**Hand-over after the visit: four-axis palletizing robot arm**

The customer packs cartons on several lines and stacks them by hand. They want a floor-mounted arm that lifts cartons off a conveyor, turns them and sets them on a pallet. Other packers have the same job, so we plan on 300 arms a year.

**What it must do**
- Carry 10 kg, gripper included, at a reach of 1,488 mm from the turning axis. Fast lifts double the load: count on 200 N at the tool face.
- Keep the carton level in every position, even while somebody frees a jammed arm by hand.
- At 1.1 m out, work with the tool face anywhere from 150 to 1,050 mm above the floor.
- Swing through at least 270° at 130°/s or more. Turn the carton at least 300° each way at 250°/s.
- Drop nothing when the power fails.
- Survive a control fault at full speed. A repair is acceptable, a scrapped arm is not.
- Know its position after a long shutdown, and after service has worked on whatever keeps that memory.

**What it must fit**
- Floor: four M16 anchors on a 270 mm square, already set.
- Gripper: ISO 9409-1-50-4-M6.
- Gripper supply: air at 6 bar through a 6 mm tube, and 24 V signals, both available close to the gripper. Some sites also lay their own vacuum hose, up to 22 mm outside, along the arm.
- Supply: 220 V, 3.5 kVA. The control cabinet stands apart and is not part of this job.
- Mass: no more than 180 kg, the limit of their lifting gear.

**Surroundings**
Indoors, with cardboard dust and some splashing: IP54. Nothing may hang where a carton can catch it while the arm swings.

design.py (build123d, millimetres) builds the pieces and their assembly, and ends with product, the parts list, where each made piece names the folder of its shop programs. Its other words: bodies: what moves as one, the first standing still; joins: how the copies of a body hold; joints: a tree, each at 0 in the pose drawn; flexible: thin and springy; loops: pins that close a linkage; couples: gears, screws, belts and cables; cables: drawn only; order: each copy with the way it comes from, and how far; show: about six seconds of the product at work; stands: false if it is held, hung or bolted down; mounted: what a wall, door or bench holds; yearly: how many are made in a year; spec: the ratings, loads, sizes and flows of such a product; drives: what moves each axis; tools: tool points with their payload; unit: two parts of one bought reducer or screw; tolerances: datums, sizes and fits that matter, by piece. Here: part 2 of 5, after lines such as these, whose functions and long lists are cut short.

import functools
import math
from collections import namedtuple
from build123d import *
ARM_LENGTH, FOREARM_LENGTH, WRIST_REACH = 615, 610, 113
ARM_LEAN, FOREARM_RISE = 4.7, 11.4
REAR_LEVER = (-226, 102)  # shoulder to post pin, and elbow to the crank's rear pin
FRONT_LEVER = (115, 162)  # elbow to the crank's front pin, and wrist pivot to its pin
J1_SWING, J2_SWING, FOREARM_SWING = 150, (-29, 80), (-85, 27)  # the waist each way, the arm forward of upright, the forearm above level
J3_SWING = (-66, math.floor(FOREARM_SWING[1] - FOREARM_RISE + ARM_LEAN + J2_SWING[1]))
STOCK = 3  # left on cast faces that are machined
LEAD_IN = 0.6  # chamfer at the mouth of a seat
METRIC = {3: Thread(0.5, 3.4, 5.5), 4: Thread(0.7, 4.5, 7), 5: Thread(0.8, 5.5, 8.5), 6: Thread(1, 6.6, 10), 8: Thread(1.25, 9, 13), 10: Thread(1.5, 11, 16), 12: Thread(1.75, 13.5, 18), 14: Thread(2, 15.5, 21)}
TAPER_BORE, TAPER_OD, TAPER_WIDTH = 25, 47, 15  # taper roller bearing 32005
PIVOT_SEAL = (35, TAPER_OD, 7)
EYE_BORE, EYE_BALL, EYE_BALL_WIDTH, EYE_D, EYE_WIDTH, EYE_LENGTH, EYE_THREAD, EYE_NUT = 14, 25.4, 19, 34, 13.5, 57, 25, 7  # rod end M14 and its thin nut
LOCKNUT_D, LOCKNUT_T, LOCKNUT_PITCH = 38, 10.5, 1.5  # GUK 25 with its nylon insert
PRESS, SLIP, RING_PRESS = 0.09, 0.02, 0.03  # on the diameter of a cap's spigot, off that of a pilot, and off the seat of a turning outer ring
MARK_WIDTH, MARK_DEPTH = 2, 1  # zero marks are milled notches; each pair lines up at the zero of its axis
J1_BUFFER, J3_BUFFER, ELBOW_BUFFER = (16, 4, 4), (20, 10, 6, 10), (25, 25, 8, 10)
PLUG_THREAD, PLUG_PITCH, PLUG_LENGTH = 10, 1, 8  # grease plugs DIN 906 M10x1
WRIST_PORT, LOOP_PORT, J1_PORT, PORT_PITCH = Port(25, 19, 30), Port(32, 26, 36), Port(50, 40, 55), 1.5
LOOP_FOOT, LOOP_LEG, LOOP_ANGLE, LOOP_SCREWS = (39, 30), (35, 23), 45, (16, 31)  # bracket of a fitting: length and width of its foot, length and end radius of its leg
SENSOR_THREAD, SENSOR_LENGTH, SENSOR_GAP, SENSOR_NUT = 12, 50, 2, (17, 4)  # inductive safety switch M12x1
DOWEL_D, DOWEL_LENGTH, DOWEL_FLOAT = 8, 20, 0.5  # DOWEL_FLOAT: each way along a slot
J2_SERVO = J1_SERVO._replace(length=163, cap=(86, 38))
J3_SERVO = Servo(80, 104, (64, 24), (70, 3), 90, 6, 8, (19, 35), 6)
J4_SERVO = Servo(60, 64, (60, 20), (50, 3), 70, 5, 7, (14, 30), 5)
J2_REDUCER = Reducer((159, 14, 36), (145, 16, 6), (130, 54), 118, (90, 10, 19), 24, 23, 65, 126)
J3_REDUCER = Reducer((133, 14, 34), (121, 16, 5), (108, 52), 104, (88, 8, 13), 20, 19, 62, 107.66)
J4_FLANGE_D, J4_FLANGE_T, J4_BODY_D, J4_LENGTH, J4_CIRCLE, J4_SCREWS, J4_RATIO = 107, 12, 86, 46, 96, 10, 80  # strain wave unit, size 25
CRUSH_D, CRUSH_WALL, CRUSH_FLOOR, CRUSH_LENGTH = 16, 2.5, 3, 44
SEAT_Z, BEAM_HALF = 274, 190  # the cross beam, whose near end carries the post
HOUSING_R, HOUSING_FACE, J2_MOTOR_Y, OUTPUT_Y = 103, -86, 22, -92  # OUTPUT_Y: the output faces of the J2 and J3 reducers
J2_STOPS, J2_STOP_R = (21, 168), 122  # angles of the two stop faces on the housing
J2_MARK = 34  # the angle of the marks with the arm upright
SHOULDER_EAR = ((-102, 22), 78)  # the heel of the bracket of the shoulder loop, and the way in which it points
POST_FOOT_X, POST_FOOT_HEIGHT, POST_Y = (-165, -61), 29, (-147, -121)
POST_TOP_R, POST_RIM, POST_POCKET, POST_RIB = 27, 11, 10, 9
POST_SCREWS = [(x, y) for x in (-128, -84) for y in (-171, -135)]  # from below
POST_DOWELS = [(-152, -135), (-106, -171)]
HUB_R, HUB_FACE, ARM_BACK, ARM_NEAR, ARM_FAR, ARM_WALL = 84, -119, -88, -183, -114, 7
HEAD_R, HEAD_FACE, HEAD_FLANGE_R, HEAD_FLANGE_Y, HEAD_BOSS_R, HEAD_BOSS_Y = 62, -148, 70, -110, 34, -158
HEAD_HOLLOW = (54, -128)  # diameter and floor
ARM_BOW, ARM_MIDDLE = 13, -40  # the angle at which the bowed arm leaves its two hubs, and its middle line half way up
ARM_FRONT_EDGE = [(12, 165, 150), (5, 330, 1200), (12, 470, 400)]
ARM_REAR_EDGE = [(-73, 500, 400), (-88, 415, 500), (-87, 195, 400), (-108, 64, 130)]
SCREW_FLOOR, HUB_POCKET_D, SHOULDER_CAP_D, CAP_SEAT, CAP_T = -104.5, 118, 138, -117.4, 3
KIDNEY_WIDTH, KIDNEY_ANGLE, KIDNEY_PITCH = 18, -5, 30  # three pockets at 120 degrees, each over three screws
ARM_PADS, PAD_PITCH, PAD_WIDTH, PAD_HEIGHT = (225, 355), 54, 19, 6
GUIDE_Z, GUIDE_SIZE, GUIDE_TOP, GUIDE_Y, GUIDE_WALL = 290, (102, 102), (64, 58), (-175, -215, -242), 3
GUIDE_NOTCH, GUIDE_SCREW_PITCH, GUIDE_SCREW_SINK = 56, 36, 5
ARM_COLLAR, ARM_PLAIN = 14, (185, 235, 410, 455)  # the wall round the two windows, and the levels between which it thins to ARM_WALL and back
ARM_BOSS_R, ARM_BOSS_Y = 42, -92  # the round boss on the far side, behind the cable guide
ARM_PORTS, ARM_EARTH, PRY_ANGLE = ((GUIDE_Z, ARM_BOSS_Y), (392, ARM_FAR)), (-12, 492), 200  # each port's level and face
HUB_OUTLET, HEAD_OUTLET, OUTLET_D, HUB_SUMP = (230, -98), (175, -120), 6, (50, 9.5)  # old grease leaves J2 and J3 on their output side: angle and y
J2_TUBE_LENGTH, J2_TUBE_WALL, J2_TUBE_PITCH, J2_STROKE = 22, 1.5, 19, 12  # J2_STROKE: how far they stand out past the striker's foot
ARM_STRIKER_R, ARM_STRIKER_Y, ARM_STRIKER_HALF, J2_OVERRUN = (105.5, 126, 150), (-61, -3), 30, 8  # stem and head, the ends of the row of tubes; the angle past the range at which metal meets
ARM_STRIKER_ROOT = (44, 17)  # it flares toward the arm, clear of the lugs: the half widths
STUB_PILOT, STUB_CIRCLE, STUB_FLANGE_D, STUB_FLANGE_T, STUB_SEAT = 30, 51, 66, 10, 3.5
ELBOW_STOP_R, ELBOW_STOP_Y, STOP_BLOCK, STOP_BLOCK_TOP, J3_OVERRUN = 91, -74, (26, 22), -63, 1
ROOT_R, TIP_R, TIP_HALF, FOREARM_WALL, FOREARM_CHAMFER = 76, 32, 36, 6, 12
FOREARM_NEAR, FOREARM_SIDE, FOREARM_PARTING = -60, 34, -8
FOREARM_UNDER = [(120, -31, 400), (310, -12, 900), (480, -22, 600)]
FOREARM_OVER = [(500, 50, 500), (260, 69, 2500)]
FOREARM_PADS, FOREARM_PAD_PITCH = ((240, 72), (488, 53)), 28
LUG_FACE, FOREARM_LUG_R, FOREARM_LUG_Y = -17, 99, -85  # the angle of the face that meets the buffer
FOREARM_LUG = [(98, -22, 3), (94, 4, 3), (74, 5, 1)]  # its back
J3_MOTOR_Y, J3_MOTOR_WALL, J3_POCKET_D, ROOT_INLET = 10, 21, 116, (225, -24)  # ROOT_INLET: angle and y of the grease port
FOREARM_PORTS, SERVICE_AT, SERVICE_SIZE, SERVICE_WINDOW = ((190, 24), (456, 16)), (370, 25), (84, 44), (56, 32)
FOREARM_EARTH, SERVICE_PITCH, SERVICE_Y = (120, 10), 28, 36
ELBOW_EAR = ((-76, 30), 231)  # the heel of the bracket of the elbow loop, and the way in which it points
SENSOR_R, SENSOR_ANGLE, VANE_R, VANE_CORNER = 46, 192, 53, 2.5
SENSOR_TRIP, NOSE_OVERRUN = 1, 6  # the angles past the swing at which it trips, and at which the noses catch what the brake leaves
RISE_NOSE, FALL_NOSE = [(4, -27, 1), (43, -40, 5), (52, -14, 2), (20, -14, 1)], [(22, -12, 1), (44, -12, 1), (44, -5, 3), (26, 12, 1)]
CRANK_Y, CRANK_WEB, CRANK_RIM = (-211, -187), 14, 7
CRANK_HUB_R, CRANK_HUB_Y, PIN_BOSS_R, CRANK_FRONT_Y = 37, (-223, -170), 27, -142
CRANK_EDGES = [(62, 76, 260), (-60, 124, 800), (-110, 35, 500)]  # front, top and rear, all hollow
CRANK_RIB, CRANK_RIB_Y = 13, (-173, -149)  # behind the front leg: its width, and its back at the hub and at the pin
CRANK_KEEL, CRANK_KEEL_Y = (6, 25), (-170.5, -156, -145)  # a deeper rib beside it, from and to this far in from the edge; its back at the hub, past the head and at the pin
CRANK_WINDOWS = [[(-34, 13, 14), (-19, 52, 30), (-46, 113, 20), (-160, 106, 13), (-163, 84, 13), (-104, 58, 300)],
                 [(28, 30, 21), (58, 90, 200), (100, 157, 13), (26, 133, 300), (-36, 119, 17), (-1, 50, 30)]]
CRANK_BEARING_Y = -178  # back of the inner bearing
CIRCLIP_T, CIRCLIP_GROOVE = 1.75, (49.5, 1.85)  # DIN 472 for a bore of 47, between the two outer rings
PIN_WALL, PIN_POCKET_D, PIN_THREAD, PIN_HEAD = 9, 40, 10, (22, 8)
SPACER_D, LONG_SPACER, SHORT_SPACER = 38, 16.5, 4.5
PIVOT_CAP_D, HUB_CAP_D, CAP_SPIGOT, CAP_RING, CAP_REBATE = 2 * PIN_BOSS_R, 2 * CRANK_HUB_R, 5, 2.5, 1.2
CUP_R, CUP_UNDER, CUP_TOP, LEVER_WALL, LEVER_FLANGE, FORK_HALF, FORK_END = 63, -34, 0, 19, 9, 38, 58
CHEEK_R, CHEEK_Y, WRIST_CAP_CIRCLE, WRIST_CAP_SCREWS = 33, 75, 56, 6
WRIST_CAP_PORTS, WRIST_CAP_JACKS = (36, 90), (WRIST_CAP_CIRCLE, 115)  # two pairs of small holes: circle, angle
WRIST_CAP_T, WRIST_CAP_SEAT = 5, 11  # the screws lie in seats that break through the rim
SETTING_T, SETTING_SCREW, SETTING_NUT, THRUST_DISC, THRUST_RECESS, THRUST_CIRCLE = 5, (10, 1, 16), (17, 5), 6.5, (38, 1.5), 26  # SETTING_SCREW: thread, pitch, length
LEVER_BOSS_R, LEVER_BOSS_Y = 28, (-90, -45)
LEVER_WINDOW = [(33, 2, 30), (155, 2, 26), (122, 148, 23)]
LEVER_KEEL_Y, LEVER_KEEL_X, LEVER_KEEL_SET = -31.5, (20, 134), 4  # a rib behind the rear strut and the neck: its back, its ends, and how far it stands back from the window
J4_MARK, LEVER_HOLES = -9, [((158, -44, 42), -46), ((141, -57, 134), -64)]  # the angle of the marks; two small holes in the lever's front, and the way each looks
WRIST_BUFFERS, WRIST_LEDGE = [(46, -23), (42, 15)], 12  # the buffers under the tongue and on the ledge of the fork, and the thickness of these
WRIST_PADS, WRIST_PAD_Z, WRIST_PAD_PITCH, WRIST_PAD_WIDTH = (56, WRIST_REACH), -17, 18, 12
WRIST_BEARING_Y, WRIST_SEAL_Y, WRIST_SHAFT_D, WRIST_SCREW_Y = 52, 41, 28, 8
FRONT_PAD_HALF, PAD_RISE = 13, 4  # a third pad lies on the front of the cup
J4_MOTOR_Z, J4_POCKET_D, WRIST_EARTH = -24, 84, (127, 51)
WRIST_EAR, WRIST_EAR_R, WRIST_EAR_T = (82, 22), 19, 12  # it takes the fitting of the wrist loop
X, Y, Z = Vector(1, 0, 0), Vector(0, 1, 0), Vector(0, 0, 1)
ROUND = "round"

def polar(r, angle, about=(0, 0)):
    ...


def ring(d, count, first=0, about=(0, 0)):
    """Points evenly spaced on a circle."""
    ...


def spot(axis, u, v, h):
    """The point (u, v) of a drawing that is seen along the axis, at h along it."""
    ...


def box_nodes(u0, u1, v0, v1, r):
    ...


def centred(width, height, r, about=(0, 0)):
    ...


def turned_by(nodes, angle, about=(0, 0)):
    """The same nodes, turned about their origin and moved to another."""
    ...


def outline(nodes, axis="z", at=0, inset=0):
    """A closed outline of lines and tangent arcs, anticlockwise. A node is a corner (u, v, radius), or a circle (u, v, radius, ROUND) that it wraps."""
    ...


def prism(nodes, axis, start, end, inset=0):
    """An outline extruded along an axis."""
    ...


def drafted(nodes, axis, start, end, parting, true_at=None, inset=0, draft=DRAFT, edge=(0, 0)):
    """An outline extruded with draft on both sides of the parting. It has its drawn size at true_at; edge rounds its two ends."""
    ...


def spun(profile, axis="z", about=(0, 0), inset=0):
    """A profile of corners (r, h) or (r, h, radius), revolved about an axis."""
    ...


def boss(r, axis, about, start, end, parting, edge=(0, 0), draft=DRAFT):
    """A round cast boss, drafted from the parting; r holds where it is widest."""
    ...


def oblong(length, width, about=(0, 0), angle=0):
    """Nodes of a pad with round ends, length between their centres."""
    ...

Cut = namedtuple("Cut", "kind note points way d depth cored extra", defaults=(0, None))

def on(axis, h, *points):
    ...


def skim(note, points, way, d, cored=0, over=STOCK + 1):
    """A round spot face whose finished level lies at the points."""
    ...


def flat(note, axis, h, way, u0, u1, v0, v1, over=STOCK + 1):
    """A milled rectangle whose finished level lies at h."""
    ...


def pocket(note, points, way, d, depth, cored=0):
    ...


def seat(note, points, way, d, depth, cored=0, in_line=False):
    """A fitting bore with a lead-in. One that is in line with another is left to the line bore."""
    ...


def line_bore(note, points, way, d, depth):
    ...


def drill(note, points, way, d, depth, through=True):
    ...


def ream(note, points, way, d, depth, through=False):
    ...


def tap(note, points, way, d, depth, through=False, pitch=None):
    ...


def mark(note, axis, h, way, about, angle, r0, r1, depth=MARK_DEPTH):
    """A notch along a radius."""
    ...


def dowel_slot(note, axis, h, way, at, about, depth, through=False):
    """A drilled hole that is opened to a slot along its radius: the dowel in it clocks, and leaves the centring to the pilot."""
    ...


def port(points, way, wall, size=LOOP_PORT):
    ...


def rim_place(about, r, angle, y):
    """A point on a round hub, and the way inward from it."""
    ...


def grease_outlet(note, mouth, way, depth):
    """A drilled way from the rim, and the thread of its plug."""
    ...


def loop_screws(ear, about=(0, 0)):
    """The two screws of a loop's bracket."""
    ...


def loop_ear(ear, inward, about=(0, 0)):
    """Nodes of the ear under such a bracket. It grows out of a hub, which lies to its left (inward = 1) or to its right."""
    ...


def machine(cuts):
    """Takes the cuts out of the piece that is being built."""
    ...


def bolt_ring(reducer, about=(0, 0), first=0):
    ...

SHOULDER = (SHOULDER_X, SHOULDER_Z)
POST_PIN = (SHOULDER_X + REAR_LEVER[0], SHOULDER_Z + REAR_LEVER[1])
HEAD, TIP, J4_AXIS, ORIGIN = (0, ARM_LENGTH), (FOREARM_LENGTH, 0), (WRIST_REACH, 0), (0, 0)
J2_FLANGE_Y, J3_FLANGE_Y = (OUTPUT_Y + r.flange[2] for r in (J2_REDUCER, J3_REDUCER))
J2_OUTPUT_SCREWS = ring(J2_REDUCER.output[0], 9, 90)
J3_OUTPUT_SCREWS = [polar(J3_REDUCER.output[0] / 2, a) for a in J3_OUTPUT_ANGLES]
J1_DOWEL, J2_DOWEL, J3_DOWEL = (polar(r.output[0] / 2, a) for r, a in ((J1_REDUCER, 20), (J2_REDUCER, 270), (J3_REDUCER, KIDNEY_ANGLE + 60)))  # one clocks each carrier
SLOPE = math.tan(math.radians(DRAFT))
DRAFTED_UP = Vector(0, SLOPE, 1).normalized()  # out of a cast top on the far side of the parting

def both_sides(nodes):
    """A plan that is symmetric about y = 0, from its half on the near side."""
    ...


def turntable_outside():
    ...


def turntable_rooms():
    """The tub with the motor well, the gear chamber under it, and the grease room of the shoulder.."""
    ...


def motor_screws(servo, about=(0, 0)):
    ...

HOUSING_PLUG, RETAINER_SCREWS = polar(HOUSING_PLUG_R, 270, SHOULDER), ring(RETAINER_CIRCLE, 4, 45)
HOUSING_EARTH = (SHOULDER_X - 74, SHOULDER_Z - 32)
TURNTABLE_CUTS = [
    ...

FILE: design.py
    skim("seat of the J2 motor", on("y", J2_MOTOR_Y, SHOULDER), -Y, 180, J2_SERVO.pilot[0] - 8),
    seat("pilot of the J2 motor", on("y", J2_MOTOR_Y, SHOULDER), -Y, J2_SERVO.pilot[0], 26, J2_SERVO.pilot[0] - 8, in_line=True),
    line_bore("pilot of the J2 motor", on("y", J2_MOTOR_Y - 26, SHOULDER), Y, J2_SERVO.pilot[0], 27),
    mark("zero of J2", "y", HOUSING_FACE, Y, SHOULDER, J2_MARK, HUB_R + 1, HUB_R + 9),
    skim("ear of the loop's bracket", on("y", J2_MOTOR_Y, turned_by(turned_by([(LOOP_FOOT[0] / 2, -10)], *SHOULDER_EAR[::-1]), 0, SHOULDER)[0]), -Y, 76),
    tap("screws of the J2 motor", on("y", J2_MOTOR_Y, *motor_screws(J2_SERVO, SHOULDER)), -Y, 8, 16),
    tap("screws of the loop's bracket and the earth wires", on("y", J2_MOTOR_Y, *loop_screws(SHOULDER_EAR, SHOULDER), HOUSING_EARTH), -Y, 5, 11),
    tap("J2 grease inlet", on("y", J2_MOTOR_Y, HOUSING_PLUG), -Y, PLUG_THREAD, 29, True, PLUG_PITCH)]


@functools.cache
def turntable_casting():
    with BuildPart() as table:
        add(turntable_outside())
        for room in turntable_rooms():
            add(room, mode=Mode.SUBTRACT)
    return table.part


def make_turntable():
    with BuildPart() as table:
        add(turntable_casting())
        machine(TURNTABLE_CUTS)
    return table.part


# ---------------------------------------------------------------- rear post
@functools.cache
def post_casting():
    (x0, x1), top, (near, far) = POST_FOOT_X, SEAT_Z + POST_FOOT_HEIGHT, POST_Y
    blade = [(x0 + 0.5, top - 8, 4), (x1 - 0.5, top - 8, 4), (x1 - 1, 447, 600), (*POST_PIN, POST_TOP_R, ROUND), (x0 + 6, 447, 380)]
    hollow = [(x0 + POST_RIM, top + 16, 7), (x1 - POST_RIM, top + 16, 7), (x1 - POST_RIM, 447, 500), (-64, 534, 7), (-94, 541, 7), (x0 + 17, 443, 370)]
    middle = (x0 + x1) / 2
    rib = [(middle - POST_RIB / 2, top - 4, 1), (middle + POST_RIB / 2, top - 4, 1), (middle + 4 + POST_RIB / 2, 440, 400), (-74, 541, 1), (-74 - POST_RIB, 544, 1), (middle + 4 - POST_RIB / 2, 441, 400)]
    with BuildPart() as post:
        add(drafted(blade, "y", near + 2, far + 2, far + 2, edge=(2.5, 0)))
        add(drafted(hollow, "y", near, near + 2 + POST_POCKET, near, draft=3, edge=(0, 4)), mode=Mode.SUBTRACT)
        with BuildPart(mode=Mode.PRIVATE) as fin:
            add(drafted(rib, "y", -BEAM_HALF - 1, far - 2, far, -BEAM_HALF))
            add(prism([(-BEAM_HALF + 1, top - 10, 0), (far, top - 10, 0), (far, 560, 0), (near + 6, 560, 0), (-BEAM_HALF + 8, 420, 400)], "x", x0, x1), mode=Mode.INTERSECT)
        add(fin.part)
        add(drafted(box_nodes(x0, x1, SEAT_Z - STOCK, top, 2), "y", -BEAM_HALF, far + 2, far + 2, -BEAM_HALF, edge=(1, 0)))
        add(boss(SPACER_D / 2 + 2, "y", POST_PIN, near - STOCK, near + 4, near + 4))
    return post.part


POST_CUTS = [
    flat("foot", "z", SEAT_Z, Z, POST_FOOT_X[0] - 12, POST_FOOT_X[1] + 12, -BEAM_HALF - 10, POST_Y[1] + 12, 8),
    tap("screws of the foot", on("z", SEAT_Z, *POST_SCREWS), Z, 10, 19),
    ream("dowels", on("z", SEAT_Z, *POST_DOWELS), Z, DOWEL_D, DOWEL_LENGTH / 2 + 2),
    skim("seat of the spacer", on("y", POST_Y[0], POST_PIN), Y, SPACER_D + 8),
    ream("seat of the pin", on("y", POST_Y[0], POST_PIN), Y, EYE_BORE, POST_Y[1] - POST_Y[0] + 3, True),
    skim("seat of the washer", on("y", POST_Y[0] + PIN_WALL + LONG_SPACER - SHORT_SPACER, POST_PIN), -Y, 30, over=8)]


def make_rear_post():
    with BuildPart() as post:
        add(post_casting())
        machine(POST_CUTS)
    return post.part


# ---------------------------------------------------------------- lower arm
ARM_OUTLINE = [(0, 0, HUB_R, ROUND), *ARM_FRONT_EDGE, (*HEAD, HEAD_R, ROUND), *ARM_REAR_EDGE]
AT_HUB, AT_HEAD = Rot(0, -ARM_BOW, 0), Pos(0, 0, ARM_LENGTH) * Rot(0, ARM_BOW, 0)
WINDOW_FLOOR = ARM_FAR - ARM_COLLAR
# The striker's foot meets the lugs of the housing
ARM_STRIKER_ANGLES = J2_STOPS[0] + J2_SWING[1] + J2_OVERRUN, J2_STOPS[1] + J2_SWING[0] - J2_OVERRUN
BUFFER_SINK = J2_TUBE_LENGTH - J2_STROKE
ELBOW_STOP = LUG_FACE + FOREARM_RISE - ARM_LEAN + J3_SWING[0] - J3_OVERRUN  # the angle of the elbow buffer's face about the head


def striker(sink):
    """The section of the striker, with its two faces set back by sink."""
    inner, neck, outer = ARM_STRIKER_R
    half = math.radians(ARM_STRIKER_ANGLES[1] - ARM_STRIKER_ANGLES[0]) / 2
    flank = lambda s: sink / math.cos(half) - s * math.tan(half)
    side = [(inner - 0.5, flank(inner - 0.5), 0.5), (neck, flank(neck), 2), (neck + 1, -ARM_STRIKER_HALF - 1, 2), (outer, -ARM_STRIKER_HALF, 5)]
    return turned_by(both_sides(side if sink else [side[0], (outer, flank(outer), 5)]), sum(ARM_STRIKER_ANGLES) / 2)


def arm_body(wall=0):
    """The bowed outline, cut to the way in which the arm cranks toward the viewer; with wall, the room inside it."""
    lower = [(HUB_FACE, -120, 0), (ARM_BACK, -120, 0), (ARM_BACK, 86, 20), (ARM_FAR, 142, 80), (ARM_FAR, 420, 0), (ARM_NEAR, 420, 0), (ARM_NEAR, 176, 250), (HUB_FACE, 50, 20)]
    upper = [(ARM_NEAR, -420, 0), (ARM_FAR, -420, 0), (ARM_FAR, -140, 80), (ARM_BACK, -76, 20), (ARM_BACK, 90, 0), (HEAD_FACE, 90, 0), (HEAD_FACE, -36, 60), (ARM_NEAR, -128, 100)]
    with BuildPart() as body:
        for profile, place, keep in ((lower, AT_HUB, Keep.BOTTOM), (upper, AT_HEAD, Keep.TOP)):
            add((place * prism(profile, "x", -200, 200, wall)).split(Plane.XY.offset(ARM_LENGTH / 2), keep))
        add(drafted(ARM_OUTLINE, "y", ARM_NEAR - 2, ARM_BACK + 2, ARM_BACK + 2, inset=wall), mode=Mode.INTERSECT)
    return body.part


def at_head(points):
    return [(x, z + ARM_LENGTH) for x, z in points]


def border(faces):
    edges = [e for f in faces for e in f.edges()]
    return [e for e in edges if sum(e.is_same(other) for other in edges) == 1]


def rim_of(part, way):
    """The edges round the side of a part that looks along way."""
    return border([f for f in part.faces() if f.normal_at().dot(way) > 0.5])

@functools.cache
def arm_outside():
    with BuildPart() as arm:
        add(arm_body())
        fillet(rim_of(arm.part, -Y), 9)
        fillet(rim_of(arm.part, Y), 4)
        add(boss(HEAD_FLANGE_R, "y", HEAD, HEAD_FLANGE_Y, ARM_BACK + STOCK, ARM_BACK + STOCK, (7, 0)))
        add(boss(HUB_R - 5, "y", ORIGIN, ARM_BACK - 5, ARM_BACK + STOCK, ARM_BACK + STOCK))
        add(boss(HEAD_HOLLOW[0] / 2, "y", HEAD, HEAD_HOLLOW[1], ARM_BACK + 5, ARM_BACK + 5, (5, 0), 2), mode=Mode.SUBTRACT)
        add(boss(HEAD_BOSS_R + 0.5, "y", HEAD, HEAD_BOSS_Y - STOCK, HEAD_FACE + 5, HEAD_FACE))
        for z in ARM_PADS:
            add(drafted(oblong(PAD_PITCH, PAD_WIDTH, (ARM_MIDDLE, z)), "y", ARM_NEAR - PAD_HEIGHT, ARM_NEAR + 3, ARM_NEAR, draft=3, edge=(1, 0)))
        foot, tip = ARM_STRIKER_Y
        add(drafted(striker(0), "y", ARM_FAR + 2, foot - 1, ARM_FAR, foot))
        root = [turned_by(both_sides([(ARM_STRIKER_R[0], -half, 3), (ARM_STRIKER_R[2] - 4, 1 - ARM_STRIKER_HALF, 3)]), sum(ARM_STRIKER_ANGLES) / 2) for half in ARM_STRIKER_ROOT]
        add(Solid.make_loft([outline(nodes, "y", y) for nodes, y in zip(root, (ARM_FAR + 2, OUTPUT_Y + 20))], ruled=True))
        add(drafted(striker(BUFFER_SINK), "y", foot - 2, tip, ARM_FAR, (foot + tip) / 2))
        block = centred(*STOP_BLOCK, 2, (ELBOW_STOP_R, -ELBOW_BUFFER[1] - STOP_BLOCK[1] / 2))
        add(drafted(turned_by(block, ELBOW_STOP, HEAD), "y", ARM_FAR + 2, STOP_BLOCK_TOP, ARM_FAR, ELBOW_STOP_Y, edge=(0, 1)))
        add(boss(ARM_BOSS_R, "y", (ARM_MIDDLE, GUIDE_Z), ARM_FAR - 3, ARM_BOSS_Y, ARM_FAR - 3, (0, 6), 3))
    return arm.part


@functools.cache
def arm_room():
    """The hollow of the arm, and its two windows toward the viewer. Their flanks are solid, and the wall next to them is doubled."""
    lower = [(-52, 44, 2), (50, 44, 2), (52, 100, 50), (35, 155, 38), (-37, 155, 38), (-57, 100, 50)]
    upper = [(-27, -137, 17), (27, -137, 17), (36, -75, 60), (35, -38, 14), (-35, -38, 14), (-36, -75, 60)]
    floor = [(HUB_FACE, 0, 0), (HUB_FACE, 90, 6), (WINDOW_FLOOR - 4, 103, 3), (WINDOW_FLOOR, 108, 3), (WINDOW_FLOOR, 200, 0), (-220, 200, 0), (-220, 0, 0)]
    middle, sizes = (ARM_MIDDLE, (ARM_NEAR + ARM_FAR) / 2), ((56, 36), (110, 64), (110, 64), (56, 36))
    with BuildPart() as room:
        add(arm_body(ARM_WALL))
        add(Solid.make_loft([outline(centred(*size, 10, middle), "z", z) for size, z in zip(sizes, ARM_PLAIN)], ruled=True), mode=Mode.INTERSECT)
        with BuildPart():
            add(arm_body(ARM_COLLAR))
            add(AT_HUB * prism([(-150, -150, 0), (150, -150, 0), (150, 185, 0), (50, 185, 0), (22, 128, 12), (-22, 128, 12), (-50, 185, 0), (-150, 185, 0)], "y", -200, -80), mode=Mode.SUBTRACT)
            add(AT_HEAD * prism(box_nodes(-150, 150, -118, 150, 0), "y", -200, -80), mode=Mode.SUBTRACT)
            add(prism(box_nodes(-150, 150, 0, ARM_LENGTH, 0), "y", WINDOW_FLOOR, -80), mode=Mode.SUBTRACT)
        with BuildPart():
            add(AT_HUB * drafted(lower, "y", ARM_NEAR - 20, HUB_FACE, ARM_BACK, HUB_FACE - 30))
            add(AT_HUB * prism(floor, "x", -100, 100), mode=Mode.INTERSECT)
        add(AT_HEAD * drafted(upper, "y", ARM_NEAR - 20, WINDOW_FLOOR, ARM_BACK, HEAD_FACE, edge=(0, 4)))
        add(boss(ARM_BOSS_R - ARM_WALL - 1, "y", (ARM_MIDDLE, GUIDE_Z), ARM_FAR - ARM_WALL - 2, ARM_BOSS_Y - ARM_WALL, ARM_FAR - ARM_WALL - 2, (0, 3), 3))
        for z, face in ARM_PORTS:
            add(boss(LOOP_PORT.core / 2, "y", (ARM_MIDDLE, z), face - ARM_WALL - 2, face + 14, face - ARM_WALL - 2))
    return room.part


STUB_SCREWS = ring(STUB_CIRCLE, 4, 45)
GUIDE_SCREWS = [(ARM_MIDDLE + side * GUIDE_SCREW_PITCH / 2, GUIDE_Z) for side in (1, -1)]
J2_PADS = [(spot("y", *turned_by([(ARM_STRIKER_R[0] + CRUSH_D / 2, -side * BUFFER_SINK)], a)[0], sum(ARM_STRIKER_Y) / 2), spot("y", *polar(1, a + side * 90), SLOPE).normalized())
           for a, side in zip(ARM_STRIKER_ANGLES, (-1, 1))]
J2_PAD_SCREWS = [(0, k * J2_TUBE_PITCH) for k in (-1, 0, 1)]
J2_BUFFERS = [Location(Plane(at, x_dir=Y.cross(out), z_dir=out)) for at, out in J2_PADS]
ELBOW_PAD, ELBOW_PAD_OUT = spot("y", *turned_by([(ELBOW_STOP_R, -ELBOW_BUFFER[1])], ELBOW_STOP, HEAD)[0], ELBOW_STOP_Y), spot("y", *polar(1, ELBOW_STOP + 90), SLOPE).normalized()
ARM_PLUGS = [rim_place(ORIGIN, HUB_R - 0.5, *HUB_OUTLET), rim_place(HEAD, HEAD_R - 1, *HEAD_OUTLET)]
ARM_CUTS = [
    skim("back of the hub", on("y", ARM_BACK, ORIGIN), -Y, 2 * HUB_R - 2),
    seat("pilot of the J2 carrier", on("y", ARM_BACK, ORIGIN), -Y, J2_REDUCER.carrier, ARM_BACK - OUTPUT_Y),
    pocket("sump of the J2 grease", on("y", OUTPUT_Y, ORIGIN), -Y, *HUB_SUMP),
    drill("screws of the J2 carrier", on("y", OUTPUT_Y, *J2_OUTPUT_SCREWS), -Y, METRIC[10].clearance, 28),
    *dowel_slot("dowel of the J2 carrier", "y", OUTPUT_Y, -Y, J2_DOWEL, ORIGIN, OUTPUT_Y - SCREW_FLOOR + 1, True),
    mark("zero of J2", "y", ARM_BACK, -Y, ORIGIN, J2_MARK, HUB_R - 8, HUB_R + 1, 2 * MARK_DEPTH),
    skim("back of the head", on("y", ARM_BACK, HEAD), -Y, 2 * HEAD_FLANGE_R + 4),
    seat("pilot of the J3 carrier", on("y", ARM_BACK, HEAD), -Y, J3_REDUCER.carrier, ARM_BACK - OUTPUT_Y),
    drill("screws of the J3 carrier", on("y", OUTPUT_Y, *at_head(J3_OUTPUT_SCREWS)), -Y, METRIC[8].clearance, 18),
    *dowel_slot("dowel of the J3 carrier", "y", OUTPUT_Y, -Y, *at_head([J3_DOWEL]), HEAD, DOWEL_LENGTH / 2 + 1),
    mark("zero of J3", "y", ARM_BACK, -Y, HEAD, 180, HEAD_FLANGE_R - 6, HEAD_FLANGE_R + 2, 2 * MARK_DEPTH),
    *[port(on("y", face, (ARM_MIDDLE, z)), -Y, ARM_WALL) for z, face in ARM_PORTS],
    skim("face of the cap", on("y", CAP_SEAT, ORIGIN), Y, SHOULDER_CAP_D + 3),
    seat("seat of the cap", on("y", CAP_SEAT, ORIGIN), Y, HUB_POCKET_D, SCREW_FLOOR - CAP_SEAT),
    pocket("notch for the blade that lifts the cap", on("y", HUB_FACE - 1, polar(SHOULDER_CAP_D / 2, PRY_ANGLE)), Y, 12, 5),
    mark("zero of J2", "y", HUB_FACE, Y, ORIGIN, J2_MARK, HUB_R - 6, HUB_R + 1, 5 * MARK_DEPTH),
    skim("face of the stub shaft", on("y", HEAD_BOSS_Y, HEAD), Y, 2 * HEAD_BOSS_R + 5),
    seat("pilot of the stub shaft", on("y", HEAD_BOSS_Y, HEAD), Y, STUB_PILOT, 12),
    tap("screws of the stub shaft", on("y", HEAD_BOSS_Y, *at_head(STUB_SCREWS)), Y, 6, 18),
    *[Cut("kidney", "pocket of three carrier screws", on("y", HEAD_FACE - 8, *at_head(J3_OUTPUT_SCREWS[k:k + 3])), Y, KIDNEY_WIDTH, SCREW_FLOOR - HEAD_FACE + 8) for k in (0, 3, 6)],
    tap("clamp pads", on("y", ARM_NEAR - PAD_HEIGHT, *[(ARM_MIDDLE + side * PAD_PITCH / 2, z) for z in ARM_PADS for side in (1, -1)]), Y, 4, PAD_HEIGHT + ARM_WALL + 2, True),
    tap("screws of the cable guide", on("y", ARM_NEAR, *GUIDE_SCREWS), Y, 3, ARM_WALL + 1, True),
    tap("screw of the earth wires", on("y", WINDOW_FLOOR, ARM_EARTH), Y, 5, 8.5),
    *grease_outlet("grease outlet", *ARM_PLUGS[0], HUB_R - HUB_SUMP[0] / 2 + 4),
    *grease_outlet("grease outlet", *ARM_PLUGS[1], HEAD_R - HEAD_HOLLOW[0] / 2 + 4),
    tap("stop buffer", [ELBOW_PAD], -ELBOW_PAD_OUT, ELBOW_BUFFER[2], ELBOW_BUFFER[3] + 2),
    *[tap("crush tube", [(place * Pos(at)).position for at in J2_PAD_SCREWS], -out, 4, 8.2) for place, (_, out) in zip(J2_BUFFERS, J2_PADS)]]


@functools.cache
def arm_casting():
    with BuildPart() as arm:
        add(arm_outside())
        add(arm_room(), mode=Mode.SUBTRACT)
    return arm.part


def make_lower_arm():
    with BuildPart() as arm:
        add(arm_casting())
        machine(ARM_CUTS)
    return arm.part


# ---------------------------------------------------------------- forearm
FOREARM_OUTLINE = [(0, 0, ROOT_R - 1, ROUND), *FOREARM_UNDER, (*TIP, TIP_R, ROUND), *FOREARM_OVER]
FOREARM_PLAN = [(-100, FOREARM_NEAR, 0), (100, FOREARM_NEAR, 600), (560, -FOREARM_SIDE, 200), (660, -FOREARM_SIDE, 0), (660, FOREARM_SIDE, 0), (-100, FOREARM_SIDE, 0)]


def forearm_body(wall, corner):
    with BuildPart() as body:
        add(drafted(FOREARM_OUTLINE, "y", FOREARM_NEAR - 2, FOREARM_SIDE + 2, FOREARM_PARTING, inset=wall))
        add(prism(FOREARM_PLAN, "z", -100, 100, wall), mode=Mode.INTERSECT)
        chamfer(rim_of(body.part, -Y), corner)
        fillet(rim_of(body.part, Y), corner * 0.7)
    return body.part


@functools.cache
def forearm_outside():
    with BuildPart() as arm:
        add(forearm_body(0, FOREARM_CHAMFER))
        add(boss(ROOT_R + 1, "y", ORIGIN, HOUSING_FACE - STOCK, FOREARM_PARTING, FOREARM_PARTING))
        add(boss(PIVOT_SEAL[0] / 2 + 2.5, "y", TIP, -TIP_HALF - STOCK, TIP_HALF + STOCK, FOREARM_PARTING))
        lug = [(*polar(ROOT_R - 2, LUG_FACE), 1), (*polar(FOREARM_LUG_R, LUG_FACE), 3), *FOREARM_LUG]
        add(drafted(lug, "y", FOREARM_LUG_Y, FOREARM_NEAR + 10, FOREARM_NEAR + 10, ELBOW_STOP_Y, edge=(1.5, 0)))
        for x, z in FOREARM_PADS:
            add(drafted(box_nodes(x - 7, x + 7, z - 9, z, 2), "y", FOREARM_PARTING - 21, FOREARM_PARTING + 21, FOREARM_PARTING, edge=(1.5, 1.5)))
        for nose, rise, y0, y1, edge in ((RISE_NOSE, FOREARM_SWING[1] + NOSE_OVERRUN, 1 - FOREARM_SIDE, FOREARM_PARTING, (1.5, 0)), (FALL_NOSE, FOREARM_SWING[0] - NOSE_OVERRUN, FOREARM_PARTING, FOREARM_SIDE - 6, (0, 1.5))):
            add(drafted(turned_by([(u, v, r + 1) for u, v, r in nose], -rise, TIP), "y", y0, y1, FOREARM_PARTING, edge=edge))
        add(drafted(loop_ear(ELBOW_EAR, 1), "y", FOREARM_PARTING, FOREARM_SIDE, FOREARM_PARTING))
        add(drafted(centred(*SERVICE_SIZE, 4, SERVICE_AT), "y", FOREARM_SIDE - 4, SERVICE_Y + STOCK, FOREARM_PARTING, SERVICE_Y))
    return arm.part


@functools.cache
def forearm_room():
    """The hollow of the forearm with its ports, and the room of the reducer in the root, whose cast rim thins toward the mouth.."""
    with BuildPart() as room:
        add(forearm_body(FOREARM_WALL, FOREARM_CHAMFER - 3))
        add(boss(ROOT_R + 2, "y", ORIGIN, -100, 60, 0), mode=Mode.SUBTRACT)
        add(boss(TIP_R + 2, "y", TIP, -100, 60, 0), mode=Mode.SUBTRACT)
        for x, z in FOREARM_PADS:  # these keep the holes of the pads blind
            add([boss(7, "z", (x, FOREARM_PARTING + side * FOREARM_PAD_PITCH / 2), z - 15, z, z, (3, 0)) for side in (1, -1)], mode=Mode.SUBTRACT)
        for at, size in zip(FOREARM_PORTS, (LOOP_PORT, WRIST_PORT)):
            add(boss(size.core / 2, "y", at, FOREARM_SIDE - FOREARM_WALL - 2, FOREARM_SIDE + 22, FOREARM_PARTING))
        add(drafted(centred(*SERVICE_WINDOW, 8, SERVICE_AT), "y", FOREARM_SIDE - FOREARM_WALL - 2, FOREARM_SIDE + 22, FOREARM_PARTING, FOREARM_SIDE))
    mouth, bore, floor = J3_REDUCER.flange[0] / 2, J3_REDUCER.pilot[0] / 2 - STOCK, J3_MOTOR_Y - J3_MOTOR_WALL
    root = spun([(0, -140), (mouth, -140), (mouth - 2, J3_FLANGE_Y - STOCK, 3), (bore, J3_FLANGE_Y - STOCK, 3), (bore, -36, 3), (ROOT_R - 8, -36, 6), (ROOT_R - 8, floor, 6), (0, floor)], "y")
    return room.part, root


SERVICE_SCREWS = [(SERVICE_AT[0] + a * (SERVICE_SIZE[0] / 2 - 6), SERVICE_AT[1] + b * (SERVICE_SIZE[1] / 2 - 7)) for a in (1, -1) for b in (1, -1)]
ROOT_PLUG, SENSOR_AT = rim_place(ORIGIN, ROOT_R + 0.5, *ROOT_INLET), polar(SENSOR_R, SENSOR_ANGLE, TIP)
FOREARM_CUTS = [
    skim("face of the root", on("y", HOUSING_FACE, ORIGIN), Y, 2 * ROOT_R + 3, J3_REDUCER.flange[0] - 6),
    pocket("room of the J3 flange", on("y", HOUSING_FACE, ORIGIN), Y, J3_REDUCER.flange[0] + 5, J3_FLANGE_Y - HOUSING_FACE, J3_REDUCER.pilot[0] - 8),
    seat("pilot of the J3 case", on("y", J3_FLANGE_Y, ORIGIN), Y, J3_REDUCER.pilot[0], 24, J3_REDUCER.pilot[0] - 8),
    tap("screws of the J3 case", on("y", J3_FLANGE_Y, *bolt_ring(J3_REDUCER)), Y, 5, 12),
    skim("near face of the tip", on("y", -TIP_HALF, TIP), Y, PIVOT_SEAL[0] + 9),
    mark("zero of J3", "y", HOUSING_FACE, Y, ORIGIN, 180, HEAD_FLANGE_R + 1, ROOT_R + 2),
    pocket("room of the J3 motor", on("y", FOREARM_SIDE + 1, ORIGIN), -Y, J3_POCKET_D, FOREARM_SIDE + 1 - J3_MOTOR_Y),
    seat("pilot of the J3 motor", on("y", J3_MOTOR_Y, ORIGIN), -Y, J3_SERVO.pilot[0], J3_MOTOR_WALL + 1, in_line=True),
    line_bore("pilot of the J3 motor", on("y", J3_MOTOR_Y - J3_MOTOR_WALL - 1, ORIGIN), Y, J3_SERVO.pilot[0], J3_MOTOR_WALL + 2),
    tap("screws of the J3 motor", on("y", J3_MOTOR_Y, *motor_screws(J3_SERVO)), -Y, 6, 13.5),
    tap("J3 grease inlet", [ROOT_PLUG[0] - ROOT_PLUG[1]], ROOT_PLUG[1], PLUG_THREAD, PLUG_LENGTH + 3, True, PLUG_PITCH),
    skim("far face of the tip", on("y", TIP_HALF, TIP), -Y, PIVOT_SEAL[0] + 9),
    seat("seat of the wrist shaft", on("y", TIP_HALF, TIP), -Y, WRIST_SHAFT_D, 2 * TIP_HALF + 1),
    *[port(on("y", FOREARM_SIDE, at), -Y, FOREARM_WALL, size) for at, size in zip(FOREARM_PORTS, (LOOP_PORT, WRIST_PORT))],
    tap("limit switch", on("y", FOREARM_SIDE, SENSOR_AT), -Y, SENSOR_THREAD, FOREARM_WALL + 1, True, 1),
    skim("seat of the service plate", on("y", SERVICE_Y, *ring(SERVICE_SIZE[0] - 36, 2, 0, SERVICE_AT)), -Y, SERVICE_SIZE[1] + 24),
    tap("screws of the service plate", on("y", SERVICE_Y, *SERVICE_SCREWS), -Y, 4, SERVICE_Y - FOREARM_SIDE + FOREARM_WALL + 1, True),
    tap("screw of the earth wires", on("y", FOREARM_SIDE, FOREARM_EARTH), -Y, 5, FOREARM_WALL + 1, True),
    tap("screws of the loop's bracket", on("y", FOREARM_SIDE, *loop_screws(ELBOW_EAR)), -Y, 5, 11),
    *[tap("clamp pad", on("z", z, *[(x, FOREARM_PARTING + side * FOREARM_PAD_PITCH / 2) for side in (1, -1)]), -Z, 5, 8) for x, z in FOREARM_PADS],
    tap("set screw of the wrist shaft", [Vector(FOREARM_LENGTH, WRIST_SCREW_Y, -TIP_R - 1)], Z, 6, TIP_R - 11, True)]


@functools.cache
def forearm_casting():
    with BuildPart() as arm:
        add(forearm_outside())
        for room in forearm_room():
            add(room, mode=Mode.SUBTRACT)
    return arm.part


def make_forearm():
    with BuildPart() as arm:
        add(forearm_casting())
        machine(FOREARM_CUTS)
    return arm.part


# ---------------------------------------------------------------- bell crank
CRANK_PARTING = CRANK_Y[1] - CRANK_WEB / 2


@functools.cache
def crank_outside():
    near, far = CRANK_Y
    front, top, rear = CRANK_EDGES
    frame = [(0, 0, CRANK_HUB_R - 1, ROUND), front, (*FRONT_LEVER, PIN_BOSS_R - 1, ROUND), top, (*REAR_LEVER, PIN_BOSS_R - 1, ROUND), rear]
    reach, rise = math.hypot(*FRONT_LEVER), math.degrees(math.atan2(FRONT_LEVER[1], FRONT_LEVER[0]))
    outer = [(*polar(CRANK_HUB_R - 3.5, -18), 1), (front[0] - 2, front[1] + 1.5, front[2]), (*polar(PIN_BOSS_R - 3.5, rise - 100, FRONT_LEVER), 1)]
    ribs = [((0, CRANK_RIB), [(CRANK_RIB_Y[0], CRANK_HUB_R, 0), (CRANK_RIB_Y[1] - 1, reach - PIN_BOSS_R, 0)]),
            (CRANK_KEEL, [(CRANK_KEEL_Y[0], CRANK_HUB_R - 2, 0), (CRANK_KEEL_Y[1], HEAD_R, 20), (CRANK_KEEL_Y[2], reach - PIN_BOSS_R, 0)])]
    with BuildPart() as crank:
        add(drafted(frame, "y", near + 2, far, CRANK_PARTING, draft=2, edge=(2, 2)))
        add(drafted(frame, "y", near, far - CRANK_WEB, near, inset=CRANK_RIM - 1, draft=3, edge=(0, 3)), mode=Mode.SUBTRACT)
        for (first, last), back in ribs:
            with BuildPart():
                add(drafted(turned_by(outer, 0, polar(first, rise + 98)) + turned_by(outer[::-1], 0, polar(last, rise + 98)), "y", CRANK_PARTING, CRANK_FRONT_Y, CRANK_PARTING))
                add(Rot(0, 90 - rise, 0) * prism([(near, 0, 0), (back[0][0], 0, 0), *back, (back[-1][0], reach + 10, 0), (near, reach + 10, 0)], "x", -60, 60), mode=Mode.INTERSECT)
        for window in CRANK_WINDOWS:
            add(drafted(window, "y", near, far + 1, CRANK_PARTING, draft=-8), mode=Mode.SUBTRACT)
        add(boss(CRANK_HUB_R + 0.5, "y", ORIGIN, CRANK_HUB_Y[0] - STOCK, CRANK_HUB_Y[1] + STOCK, CRANK_PARTING))
        add(boss(PIN_BOSS_R + 0.5, "y", FRONT_LEVER, near - STOCK, CRANK_FRONT_Y + STOCK, CRANK_PARTING))
        add(boss(PIN_BOSS_R + 0.5, "y", REAR_LEVER, near - STOCK, far + STOCK, CRANK_PARTING))
    return crank.part


def crank_rooms():
    """The cored pockets of the hub and of the front boss."""
    return [boss(d / 2, "y", at, mouth - 30, floor, mouth - STOCK, (0, 4), 2)
            for at, d, mouth, floor in ((ORIGIN, TAPER_OD - 8, CRANK_HUB_Y[0], CRANK_HUB_Y[1] - 14), (FRONT_LEVER, PIN_POCKET_D - 5, CRANK_Y[0], CRANK_FRONT_Y - PIN_WALL - STOCK))]


CIRCLIP_Y = CRANK_BEARING_Y - TAPER_WIDTH
CRANK_CUTS = [
    skim("far face of the hub", on("y", CRANK_HUB_Y[1], ORIGIN), -Y, 2 * CRANK_HUB_R + 4),
    seat("inner bearing and seal", on("y", CRANK_HUB_Y[1], ORIGIN), -Y, TAPER_OD - RING_PRESS, CRANK_HUB_Y[1] - CIRCLIP_Y, in_line=True),
    line_bore("both bearings", on("y", CRANK_HUB_Y[1], ORIGIN), -Y, TAPER_OD - RING_PRESS, CRANK_HUB_Y[1] - CRANK_HUB_Y[0] + 0.5),
    Cut("back", "groove of the circlip", on("y", CIRCLIP_Y, ORIGIN), -Y, *CIRCLIP_GROOVE, TAPER_OD - 5),
    *[cut for at, y in ((FRONT_LEVER, CRANK_FRONT_Y), (REAR_LEVER, CRANK_Y[1])) for cut in (
        skim("seat of a spacer", on("y", y, at), -Y, 2 * PIN_BOSS_R + 4),
        ream("seat of a pin", on("y", y, at), -Y, EYE_BORE, PIN_WALL + 1, True),
        skim("face of a pivot cap", on("y", CRANK_Y[0], at), Y, 2 * PIN_BOSS_R + 4),
        seat("room of a pin's nut", on("y", CRANK_Y[0], at), Y, PIN_POCKET_D, y - PIN_WALL - CRANK_Y[0]))],
    skim("near face of the hub", on("y", CRANK_HUB_Y[0], ORIGIN), Y, 2 * CRANK_HUB_R + 4),
    seat("outer bearing and cap", on("y", CRANK_HUB_Y[0], ORIGIN), Y, TAPER_OD - RING_PRESS, CIRCLIP_Y + 1 - CRANK_HUB_Y[0], in_line=True)]


def make_bell_crank():
    with BuildPart() as crank:
        add(crank_outside())
        add(crank_rooms(), mode=Mode.SUBTRACT)
        machine(CRANK_CUTS)
    return crank.part


# ---------------------------------------------------------------- wrist bracket
WRIST_PLAN = [(-60, -CUP_R, 0), (*J4_AXIS, CUP_R, ROUND), (-60, CUP_R, 0)]
LEVER_BACK = [(-70, -20, 0), (-13, -20, 0), (-13, 40, 40), (-32, 72, 60), (-45, 140, 30), (-45, 200, 0), (-70, 200, 0)]  # seen from the front: the J4 motor lifts out past it
TONGUE_Z, LEDGE_Z, FRONT_PAD_X = RISE_NOSE[2][1] + J3_BUFFER[1], FALL_NOSE[0][1] - J3_BUFFER[1], WRIST_REACH + CUP_R + PAD_RISE
J3_BUFFERS = [(spot("z", *at, z), way) for at, z, way in zip(WRIST_BUFFERS, (TONGUE_Z, LEDGE_Z), (-Z, Z))]

@functools.cache
def wrist_casting():
    under = CUP_UNDER - STOCK
    cheeks = [(0, 0, CHEEK_R - 0.5, ROUND), (30, CUP_UNDER + 1, 40), (190, CUP_UNDER + 1, 0), (190, CUP_TOP, 0), (66, CUP_TOP, 14), (42, 26, 26)]
    lever = [(-8, -10, 0), (182, -10, 0), (182, CUP_TOP - 3, 0), (164, 24, 40), (146, 108, 300), (*FRONT_LEVER, LEVER_BOSS_R - 1, ROUND), (76, 112, 150), (36, 55, 90), (-8, CHEEK_R - 3, 0)]
    with BuildPart() as wrist:
        add(drafted(lever, "y", -CUP_R - 1, -12, 0, -CUP_R))
        with BuildPart(mode=Mode.SUBTRACT):
            add(prism(WRIST_PLAN, "z", CUP_TOP - 20, 220, LEVER_WALL))
            add(prism(turned_by(lever, 0, (-LEVER_FLANGE, 0)), "y", -CUP_R, 0), mode=Mode.INTERSECT)
        add(drafted(LEVER_WINDOW, "y", -CUP_R - 1, 0, -CUP_R - 1), mode=Mode.SUBTRACT)
        add(prism(LEVER_BACK, "x", -20, 200), mode=Mode.INTERSECT)
        with BuildPart():
            add(drafted(lever, "y", LEVER_FLANGE - CUP_R, LEVER_KEEL_Y, 0, -CUP_R))
            add(prism(box_nodes(*LEVER_KEEL_X, CUP_TOP + 10, FRONT_LEVER[1], 0), "y", -CUP_R, 0), mode=Mode.INTERSECT)
            add(prism(turned_by(LEVER_WINDOW, 0, (-LEVER_KEEL_SET, 0)), "y", -CUP_R, 0), mode=Mode.SUBTRACT)
            add(prism(box_nodes(FRONT_LEVER[0], 200, CUP_TOP, 100, 0), "y", -CUP_R, 0), mode=Mode.SUBTRACT)
        add(drafted(cheeks, "y", -CUP_R - 1, CUP_R + 1, 0, CUP_R))
        add(prism(WRIST_PLAN, "z", -60, 220), mode=Mode.INTERSECT)
        fillet(border([f for f in wrist.faces() if abs(f.normal_at().Z) < 0.001 and f.bounding_box().min.Y < 0.1 - CUP_R and f.area > 5000]), 2)
        add(boss(CHEEK_R + 1.5, "y", ORIGIN, -CHEEK_Y - STOCK, CHEEK_Y + STOCK, 0))
        add(prism(box_nodes(-70, FORK_END, -FORK_HALF, FORK_HALF, 6), "z", -60, 80), mode=Mode.SUBTRACT)
        for (x, _), across, z in zip(WRIST_BUFFERS, ((-FORK_HALF - 2, FOREARM_PARTING - 4), (FOREARM_PARTING + 6, FORK_HALF + 2)), (TONGUE_Z, LEDGE_Z - WRIST_LEDGE + 0.5)):
            add(prism(box_nodes(x - J3_BUFFER[0] / 2, FORK_END + 2, *across, 2), "z", z, z + WRIST_LEDGE - 0.5))
        add(boss(J4_FLANGE_D / 2 + 2, "z", J4_AXIS, under, CUP_UNDER + 4, CUP_UNDER + 4))
        add(spun([(0, J4_MOTOR_Z + STOCK), (J4_POCKET_D / 2 + 0.5, J4_MOTOR_Z + STOCK, 2), (J4_POCKET_D / 2 + 1.2, 10), (0, 10)], "z", J4_AXIS), mode=Mode.SUBTRACT)
        add(boss(LEVER_BOSS_R + 0.5, "y", FRONT_LEVER, LEVER_BOSS_Y[0] - STOCK, LEVER_BOSS_Y[1] + STOCK, 0, (9, 0)))
        for x in WRIST_PADS:
            for y0, y1, edge in ((-CUP_R - PAD_RISE, -CUP_R + 3, (1, 0)), (CUP_R - 3, CUP_R + PAD_RISE, (0, 1))):
                add(drafted(oblong(WRIST_PAD_PITCH, WRIST_PAD_WIDTH, (x, WRIST_PAD_Z), 90), "y", y0, y1, 0, CUP_R, draft=3, edge=edge))
        add(drafted(box_nodes(FRONT_PAD_X - 10, FRONT_PAD_X, CUP_UNDER + 2, CUP_TOP - 1, 2), "y", -FRONT_PAD_HALF, FRONT_PAD_HALF, 0, edge=(1.5, 1.5)))
        ear = [(WRIST_EAR[0] - WRIST_EAR_R, CUP_TOP - 4, 1), (WRIST_EAR[0] + WRIST_EAR_R + 4, CUP_TOP - 4, 1), (*WRIST_EAR, WRIST_EAR_R, ROUND)]
        add(drafted(ear, "y", CUP_R - WRIST_EAR_T, CUP_R, 0, CUP_R))
    return wrist.part


WRIST_CAP_HOLES = ring(WRIST_CAP_CIRCLE, WRIST_CAP_SCREWS, 90)
WRIST_PAD_HOLES = [(x, WRIST_PAD_Z + side * WRIST_PAD_PITCH / 2) for x in WRIST_PADS for side in (1, -1)]
J4_SCREW_HOLES = ring(J4_CIRCLE, J4_SCREWS, 0, J4_AXIS)
CUP_STUD = spot("z", *WRIST_EARTH, CUP_TOP + (CUP_R - WRIST_EARTH[1]) * SLOPE)
WRIST_CUTS = [
    *[cut for side in (-1, 1) for cut in (
        skim("face of a cap", on("y", side * CHEEK_Y, ORIGIN), Y * -side, 2 * CHEEK_R + 5),
        seat("bearing and seal", on("y", side * CHEEK_Y, ORIGIN), Y * -side, TAPER_OD, CHEEK_Y - FORK_HALF + 1, in_line=True),
        tap("screws of a cap", on("y", side * CHEEK_Y, *WRIST_CAP_HOLES), Y * -side, 4, 11),
        tap("clamp pads", on("y", side * (CUP_R + PAD_RISE), *WRIST_PAD_HOLES), Y * -side, 4, 9))],
    line_bore("both bearings", on("y", CHEEK_Y, ORIGIN), -Y, TAPER_OD, 2 * CHEEK_Y - 0.5),
    tap("front pad", on("x", FRONT_PAD_X, *[(0, z) for _, z in WRIST_PAD_HOLES[:2]]), -X, 4, 6.5),
    tap("screw of the earth wire", [CUP_STUD], -DRAFTED_UP, 5, 9),
    port(on("y", CUP_R, WRIST_EAR), -Y, WRIST_EAR_T, WRIST_PORT),
    skim("seat of the spacer", on("y", LEVER_BOSS_Y[0], FRONT_LEVER), Y, 2 * LEVER_BOSS_R + 4),
    ream("seat of the pin", on("y", LEVER_BOSS_Y[0], FRONT_LEVER), Y, EYE_BORE, PIN_WALL + 1, True),
    skim("face of the pivot cap", on("y", LEVER_BOSS_Y[1], FRONT_LEVER), -Y, 2 * LEVER_BOSS_R + 2, over=16),
    seat("room of the pin's nut", on("y", LEVER_BOSS_Y[1], FRONT_LEVER), -Y, PIN_POCKET_D, LEVER_BOSS_Y[1] - LEVER_BOSS_Y[0] - PIN_WALL),
    skim("face of the J4 reducer", on("z", CUP_UNDER, J4_AXIS), Z, J4_FLANGE_D + 8),
    seat("pilot of the J4 reducer and motor", on("z", CUP_UNDER, J4_AXIS), Z, J4_SERVO.pilot[0], J4_MOTOR_Z - CUP_UNDER + STOCK + 1),
    tap("screws of the J4 reducer", on("z", CUP_UNDER, *J4_SCREW_HOLES), Z, 5, 11),
    tap("screws of the J4 motor", on("z", CUP_UNDER, *motor_screws(J4_SERVO, J4_AXIS)), Z, 5, J4_MOTOR_Z - CUP_UNDER + STOCK + 1, True),
    tap("stop buffer under the tongue", [J3_BUFFERS[0][0]], Z, J3_BUFFER[2], WRIST_LEDGE, True),
    tap("stop buffer on the ledge", [J3_BUFFERS[1][0] - Z * WRIST_LEDGE], Z, J3_BUFFER[2], WRIST_LEDGE + 0.5, True),
    mark("zero of J4", "z", CUP_UNDER, Z, J4_AXIS, J4_MARK, J4_FLANGE_D / 2 + 5, CUP_R + PAD_RISE + 2, 3 * MARK_DEPTH),
    *[drill("hole in the lever", [Vector(at) + Vector(polar(1, a))], -Vector(polar(1, a)), 3, 5, False) for at, a in LEVER_HOLES],
    Cut("back", "seat of the J4 motor", on("z", J4_MOTOR_Z, J4_AXIS), Z, J4_POCKET_D, 2 * STOCK, J4_SERVO.pilot[0])]


def make_wrist_bracket():
    with BuildPart() as wrist:
        add(wrist_casting())
        machine(WRIST_CUTS)
    return wrist.part


# ---------------------------------------------------------------- turned pieces: outside and bore are corners (r, h), rising in h
def turn(outside, bore=()):
    """Revolves a half section about z, in the piece that is being built."""
    inside = list(bore) or [(0, outside[0][1]), (0, outside[-1][1])]
    add(Solid.revolve(Face(Wire.make_polygon([(r, 0, h) for r, h in [*outside, *reversed(inside)]])), 360, Axis.Z))


def shaft(d, start, end, first=0, last=0):
    """Corners of a plain length with its two chamfers; in a bore they are negative."""
    r = d / 2
    return [*([(r - first, start)] if first else []), (r, start + abs(first)), (r, end - abs(last)), *([(r - last, end)] if last else [])]


def cap_section(d, spigot, length=CAP_SPIGOT, wall=CAP_RING, rebate=0, thick=CAP_T):
    """A plain cap on z = 0, with a hollow spigot below. The rebate under its rim takes the blade that lifts it."""
    hollow = round(spigot - 2 * wall)
    rim = shaft(d - 2 * rebate, 0, CAP_REBATE) + shaft(d, CAP_REBATE, thick, 0, 0.8) if rebate else shaft(d, 0, thick, 0.8, 0.8)
    return shaft(spigot, -length, 0, LEAD_IN) + rim, shaft(hollow, -length, 0) + [(0, 0), (0, thick)]


SHOULDER_CAP = cap_section(SHOULDER_CAP_D, HUB_POCKET_D + PRESS, 8, 4)
HUB_CAP = cap_section(HUB_CAP_D, TAPER_OD - RING_PRESS + PRESS, rebate=3)
PIVOT_CAP = cap_section(PIVOT_CAP_D, PIN_POCKET_D + PRESS, rebate=3)
WRIST_RING_Y = WRIST_BEARING_Y + TAPER_WIDTH
WRIST_CAP = cap_section(2 * CHEEK_R, TAPER_OD - 2 * SLIP, CHEEK_Y - WRIST_RING_Y, 3.5, thick=WRIST_CAP_T)
WRIST_CAP_PLUGS = ring(WRIST_CAP_PORTS[0], 2, WRIST_CAP_PORTS[1])
WRIST_CAP_CUTS = [pocket("seats of the screws", on("z", WRIST_CAP_T, *WRIST_CAP_HOLES), -Z, WRIST_CAP_SEAT, WRIST_CAP_T - CAP_T),
                  drill("screws", on("z", CAP_T, *WRIST_CAP_HOLES), -Z, METRIC[4].clearance, CAP_T + 0.5),
                  tap("jacking holes", on("z", WRIST_CAP_T, *ring(WRIST_CAP_JACKS[0], 2, WRIST_CAP_JACKS[1])), -Z, 3, WRIST_CAP_T + 0.5, True),
                  tap("grease holes", on("z", WRIST_CAP_T, *WRIST_CAP_PLUGS), -Z, 3, WRIST_CAP_T + 0.5, True)]
# The thrust disc bears on the far outer ring with its rim, on z = 0. Its two holes pass the grease, and take the screws that pull it.
THRUST_SECTION = shaft(TAPER_OD - 2 * SLIP, 0, THRUST_DISC, 0.4, 0.4), shaft(THRUST_RECESS[0], 0, THRUST_RECESS[1]) + [(0, THRUST_RECESS[1]), (0, THRUST_DISC)]
THRUST_CUTS = [tap("grease holes", on("z", THRUST_DISC, *ring(THRUST_CIRCLE, 2, 90)), -Z, 4, THRUST_DISC - THRUST_RECESS[1] + 0.5, True)]


def make_shoulder_cap():
    with BuildPart() as cap:
        turn(*SHOULDER_CAP)
    return cap.part


def make_hub_cap():
    with BuildPart() as cap:
        turn(*HUB_CAP)
    return cap.part


def make_pivot_cap():
    with BuildPart() as cap:
        turn(*PIVOT_CAP)
    return cap.part


def make_wrist_cap():
    with BuildPart() as cap:
        turn(*WRIST_CAP)
        machine(WRIST_CAP_CUTS)
    return cap.part


def make_thrust_disc():
    with BuildPart() as disc:
        turn(*THRUST_SECTION)
        machine(THRUST_CUTS)
    return disc.part


# The stub shaft stands on the head of the lower arm and carries the bell crank.
STUB_SHOULDER = HEAD_BOSS_Y - CRANK_BEARING_Y
STUB_NUT = STUB_SHOULDER + 2 * TAPER_WIDTH + CIRCLIP_T
STUB_RELIEF = (TAPER_BORE - 2.4, STUB_NUT - 3.5, STUB_NUT - 0.5)
STUB_SHAFT = (shaft(STUB_PILOT - SLIP, -10, 0, LEAD_IN) + shaft(STUB_FLANGE_D, 0, STUB_FLANGE_T, 0.4, 0.4) + shaft(PIVOT_SEAL[0], STUB_FLANGE_T, STUB_SHOULDER, 0, 0.8)
              + shaft(TAPER_BORE + SLIP, STUB_SHOULDER, STUB_RELIEF[1]) + shaft(*STUB_RELIEF) + shaft(TAPER_BORE, STUB_RELIEF[2], STUB_NUT + LOCKNUT_T + 2, 0, 1))
STUB_CUTS = [pocket("seats of the screws", on("z", STUB_FLANGE_T, *STUB_SCREWS), -Z, 11, STUB_FLANGE_T - STUB_SEAT),
             drill("screws", on("z", STUB_SEAT, *STUB_SCREWS), -Z, METRIC[6].clearance, STUB_SEAT + 0.5)]


def make_stub_shaft():
    with BuildPart() as stub:
        turn(STUB_SHAFT)
        machine(STUB_CUTS)
    return stub.part


# The wrist shaft slides in from the far side, up to its collar
WRIST_SHAFT_END, WRIST_GROOVE = WRIST_BEARING_Y + TAPER_WIDTH - 1, (WRIST_SHAFT_D - 2, WRIST_SCREW_Y - 4, WRIST_SCREW_Y + 4)
WRIST_SHAFT = (shaft(TAPER_BORE + SLIP, -WRIST_SHAFT_END, 1 - TIP_HALF, 1) + shaft(WRIST_SHAFT_D - SLIP, 1 - TIP_HALF, WRIST_GROOVE[1], 0.4) + shaft(*WRIST_GROOVE)
               + shaft(WRIST_SHAFT_D - SLIP, WRIST_GROOVE[2], TIP_HALF) + shaft(PIVOT_SEAL[0], TIP_HALF, WRIST_BEARING_Y, 0, 0.8) + shaft(TAPER_BORE + SLIP, WRIST_BEARING_Y, WRIST_SHAFT_END, 0, 1))
WRIST_SLEEVE = shaft(PIVOT_SEAL[0], 0, WRIST_BEARING_Y - TIP_HALF, 0.8, 0.8), shaft(TAPER_BORE + 3 * SLIP, 0, WRIST_BEARING_Y - TIP_HALF, -0.4, -0.4)


def make_wrist_shaft():
    with BuildPart() as pin:
        turn(WRIST_SHAFT)
    return pin.part


def make_wrist_sleeve():
    with BuildPart() as sleeve:
        turn(*WRIST_SLEEVE)
    return sleeve.part


def spacer_section(length):
    return shaft(SPACER_D, 0, length, 0.6, 0.6), shaft(EYE_BORE + 0.2, 0, length, -0.3, -0.3)


def make_long_spacer():
    with BuildPart() as spacer:
        turn(*spacer_section(LONG_SPACER))
    return spacer.part


def make_short_spacer():
    with BuildPart() as spacer:
        turn(*spacer_section(SHORT_SPACER))
    return spacer.part
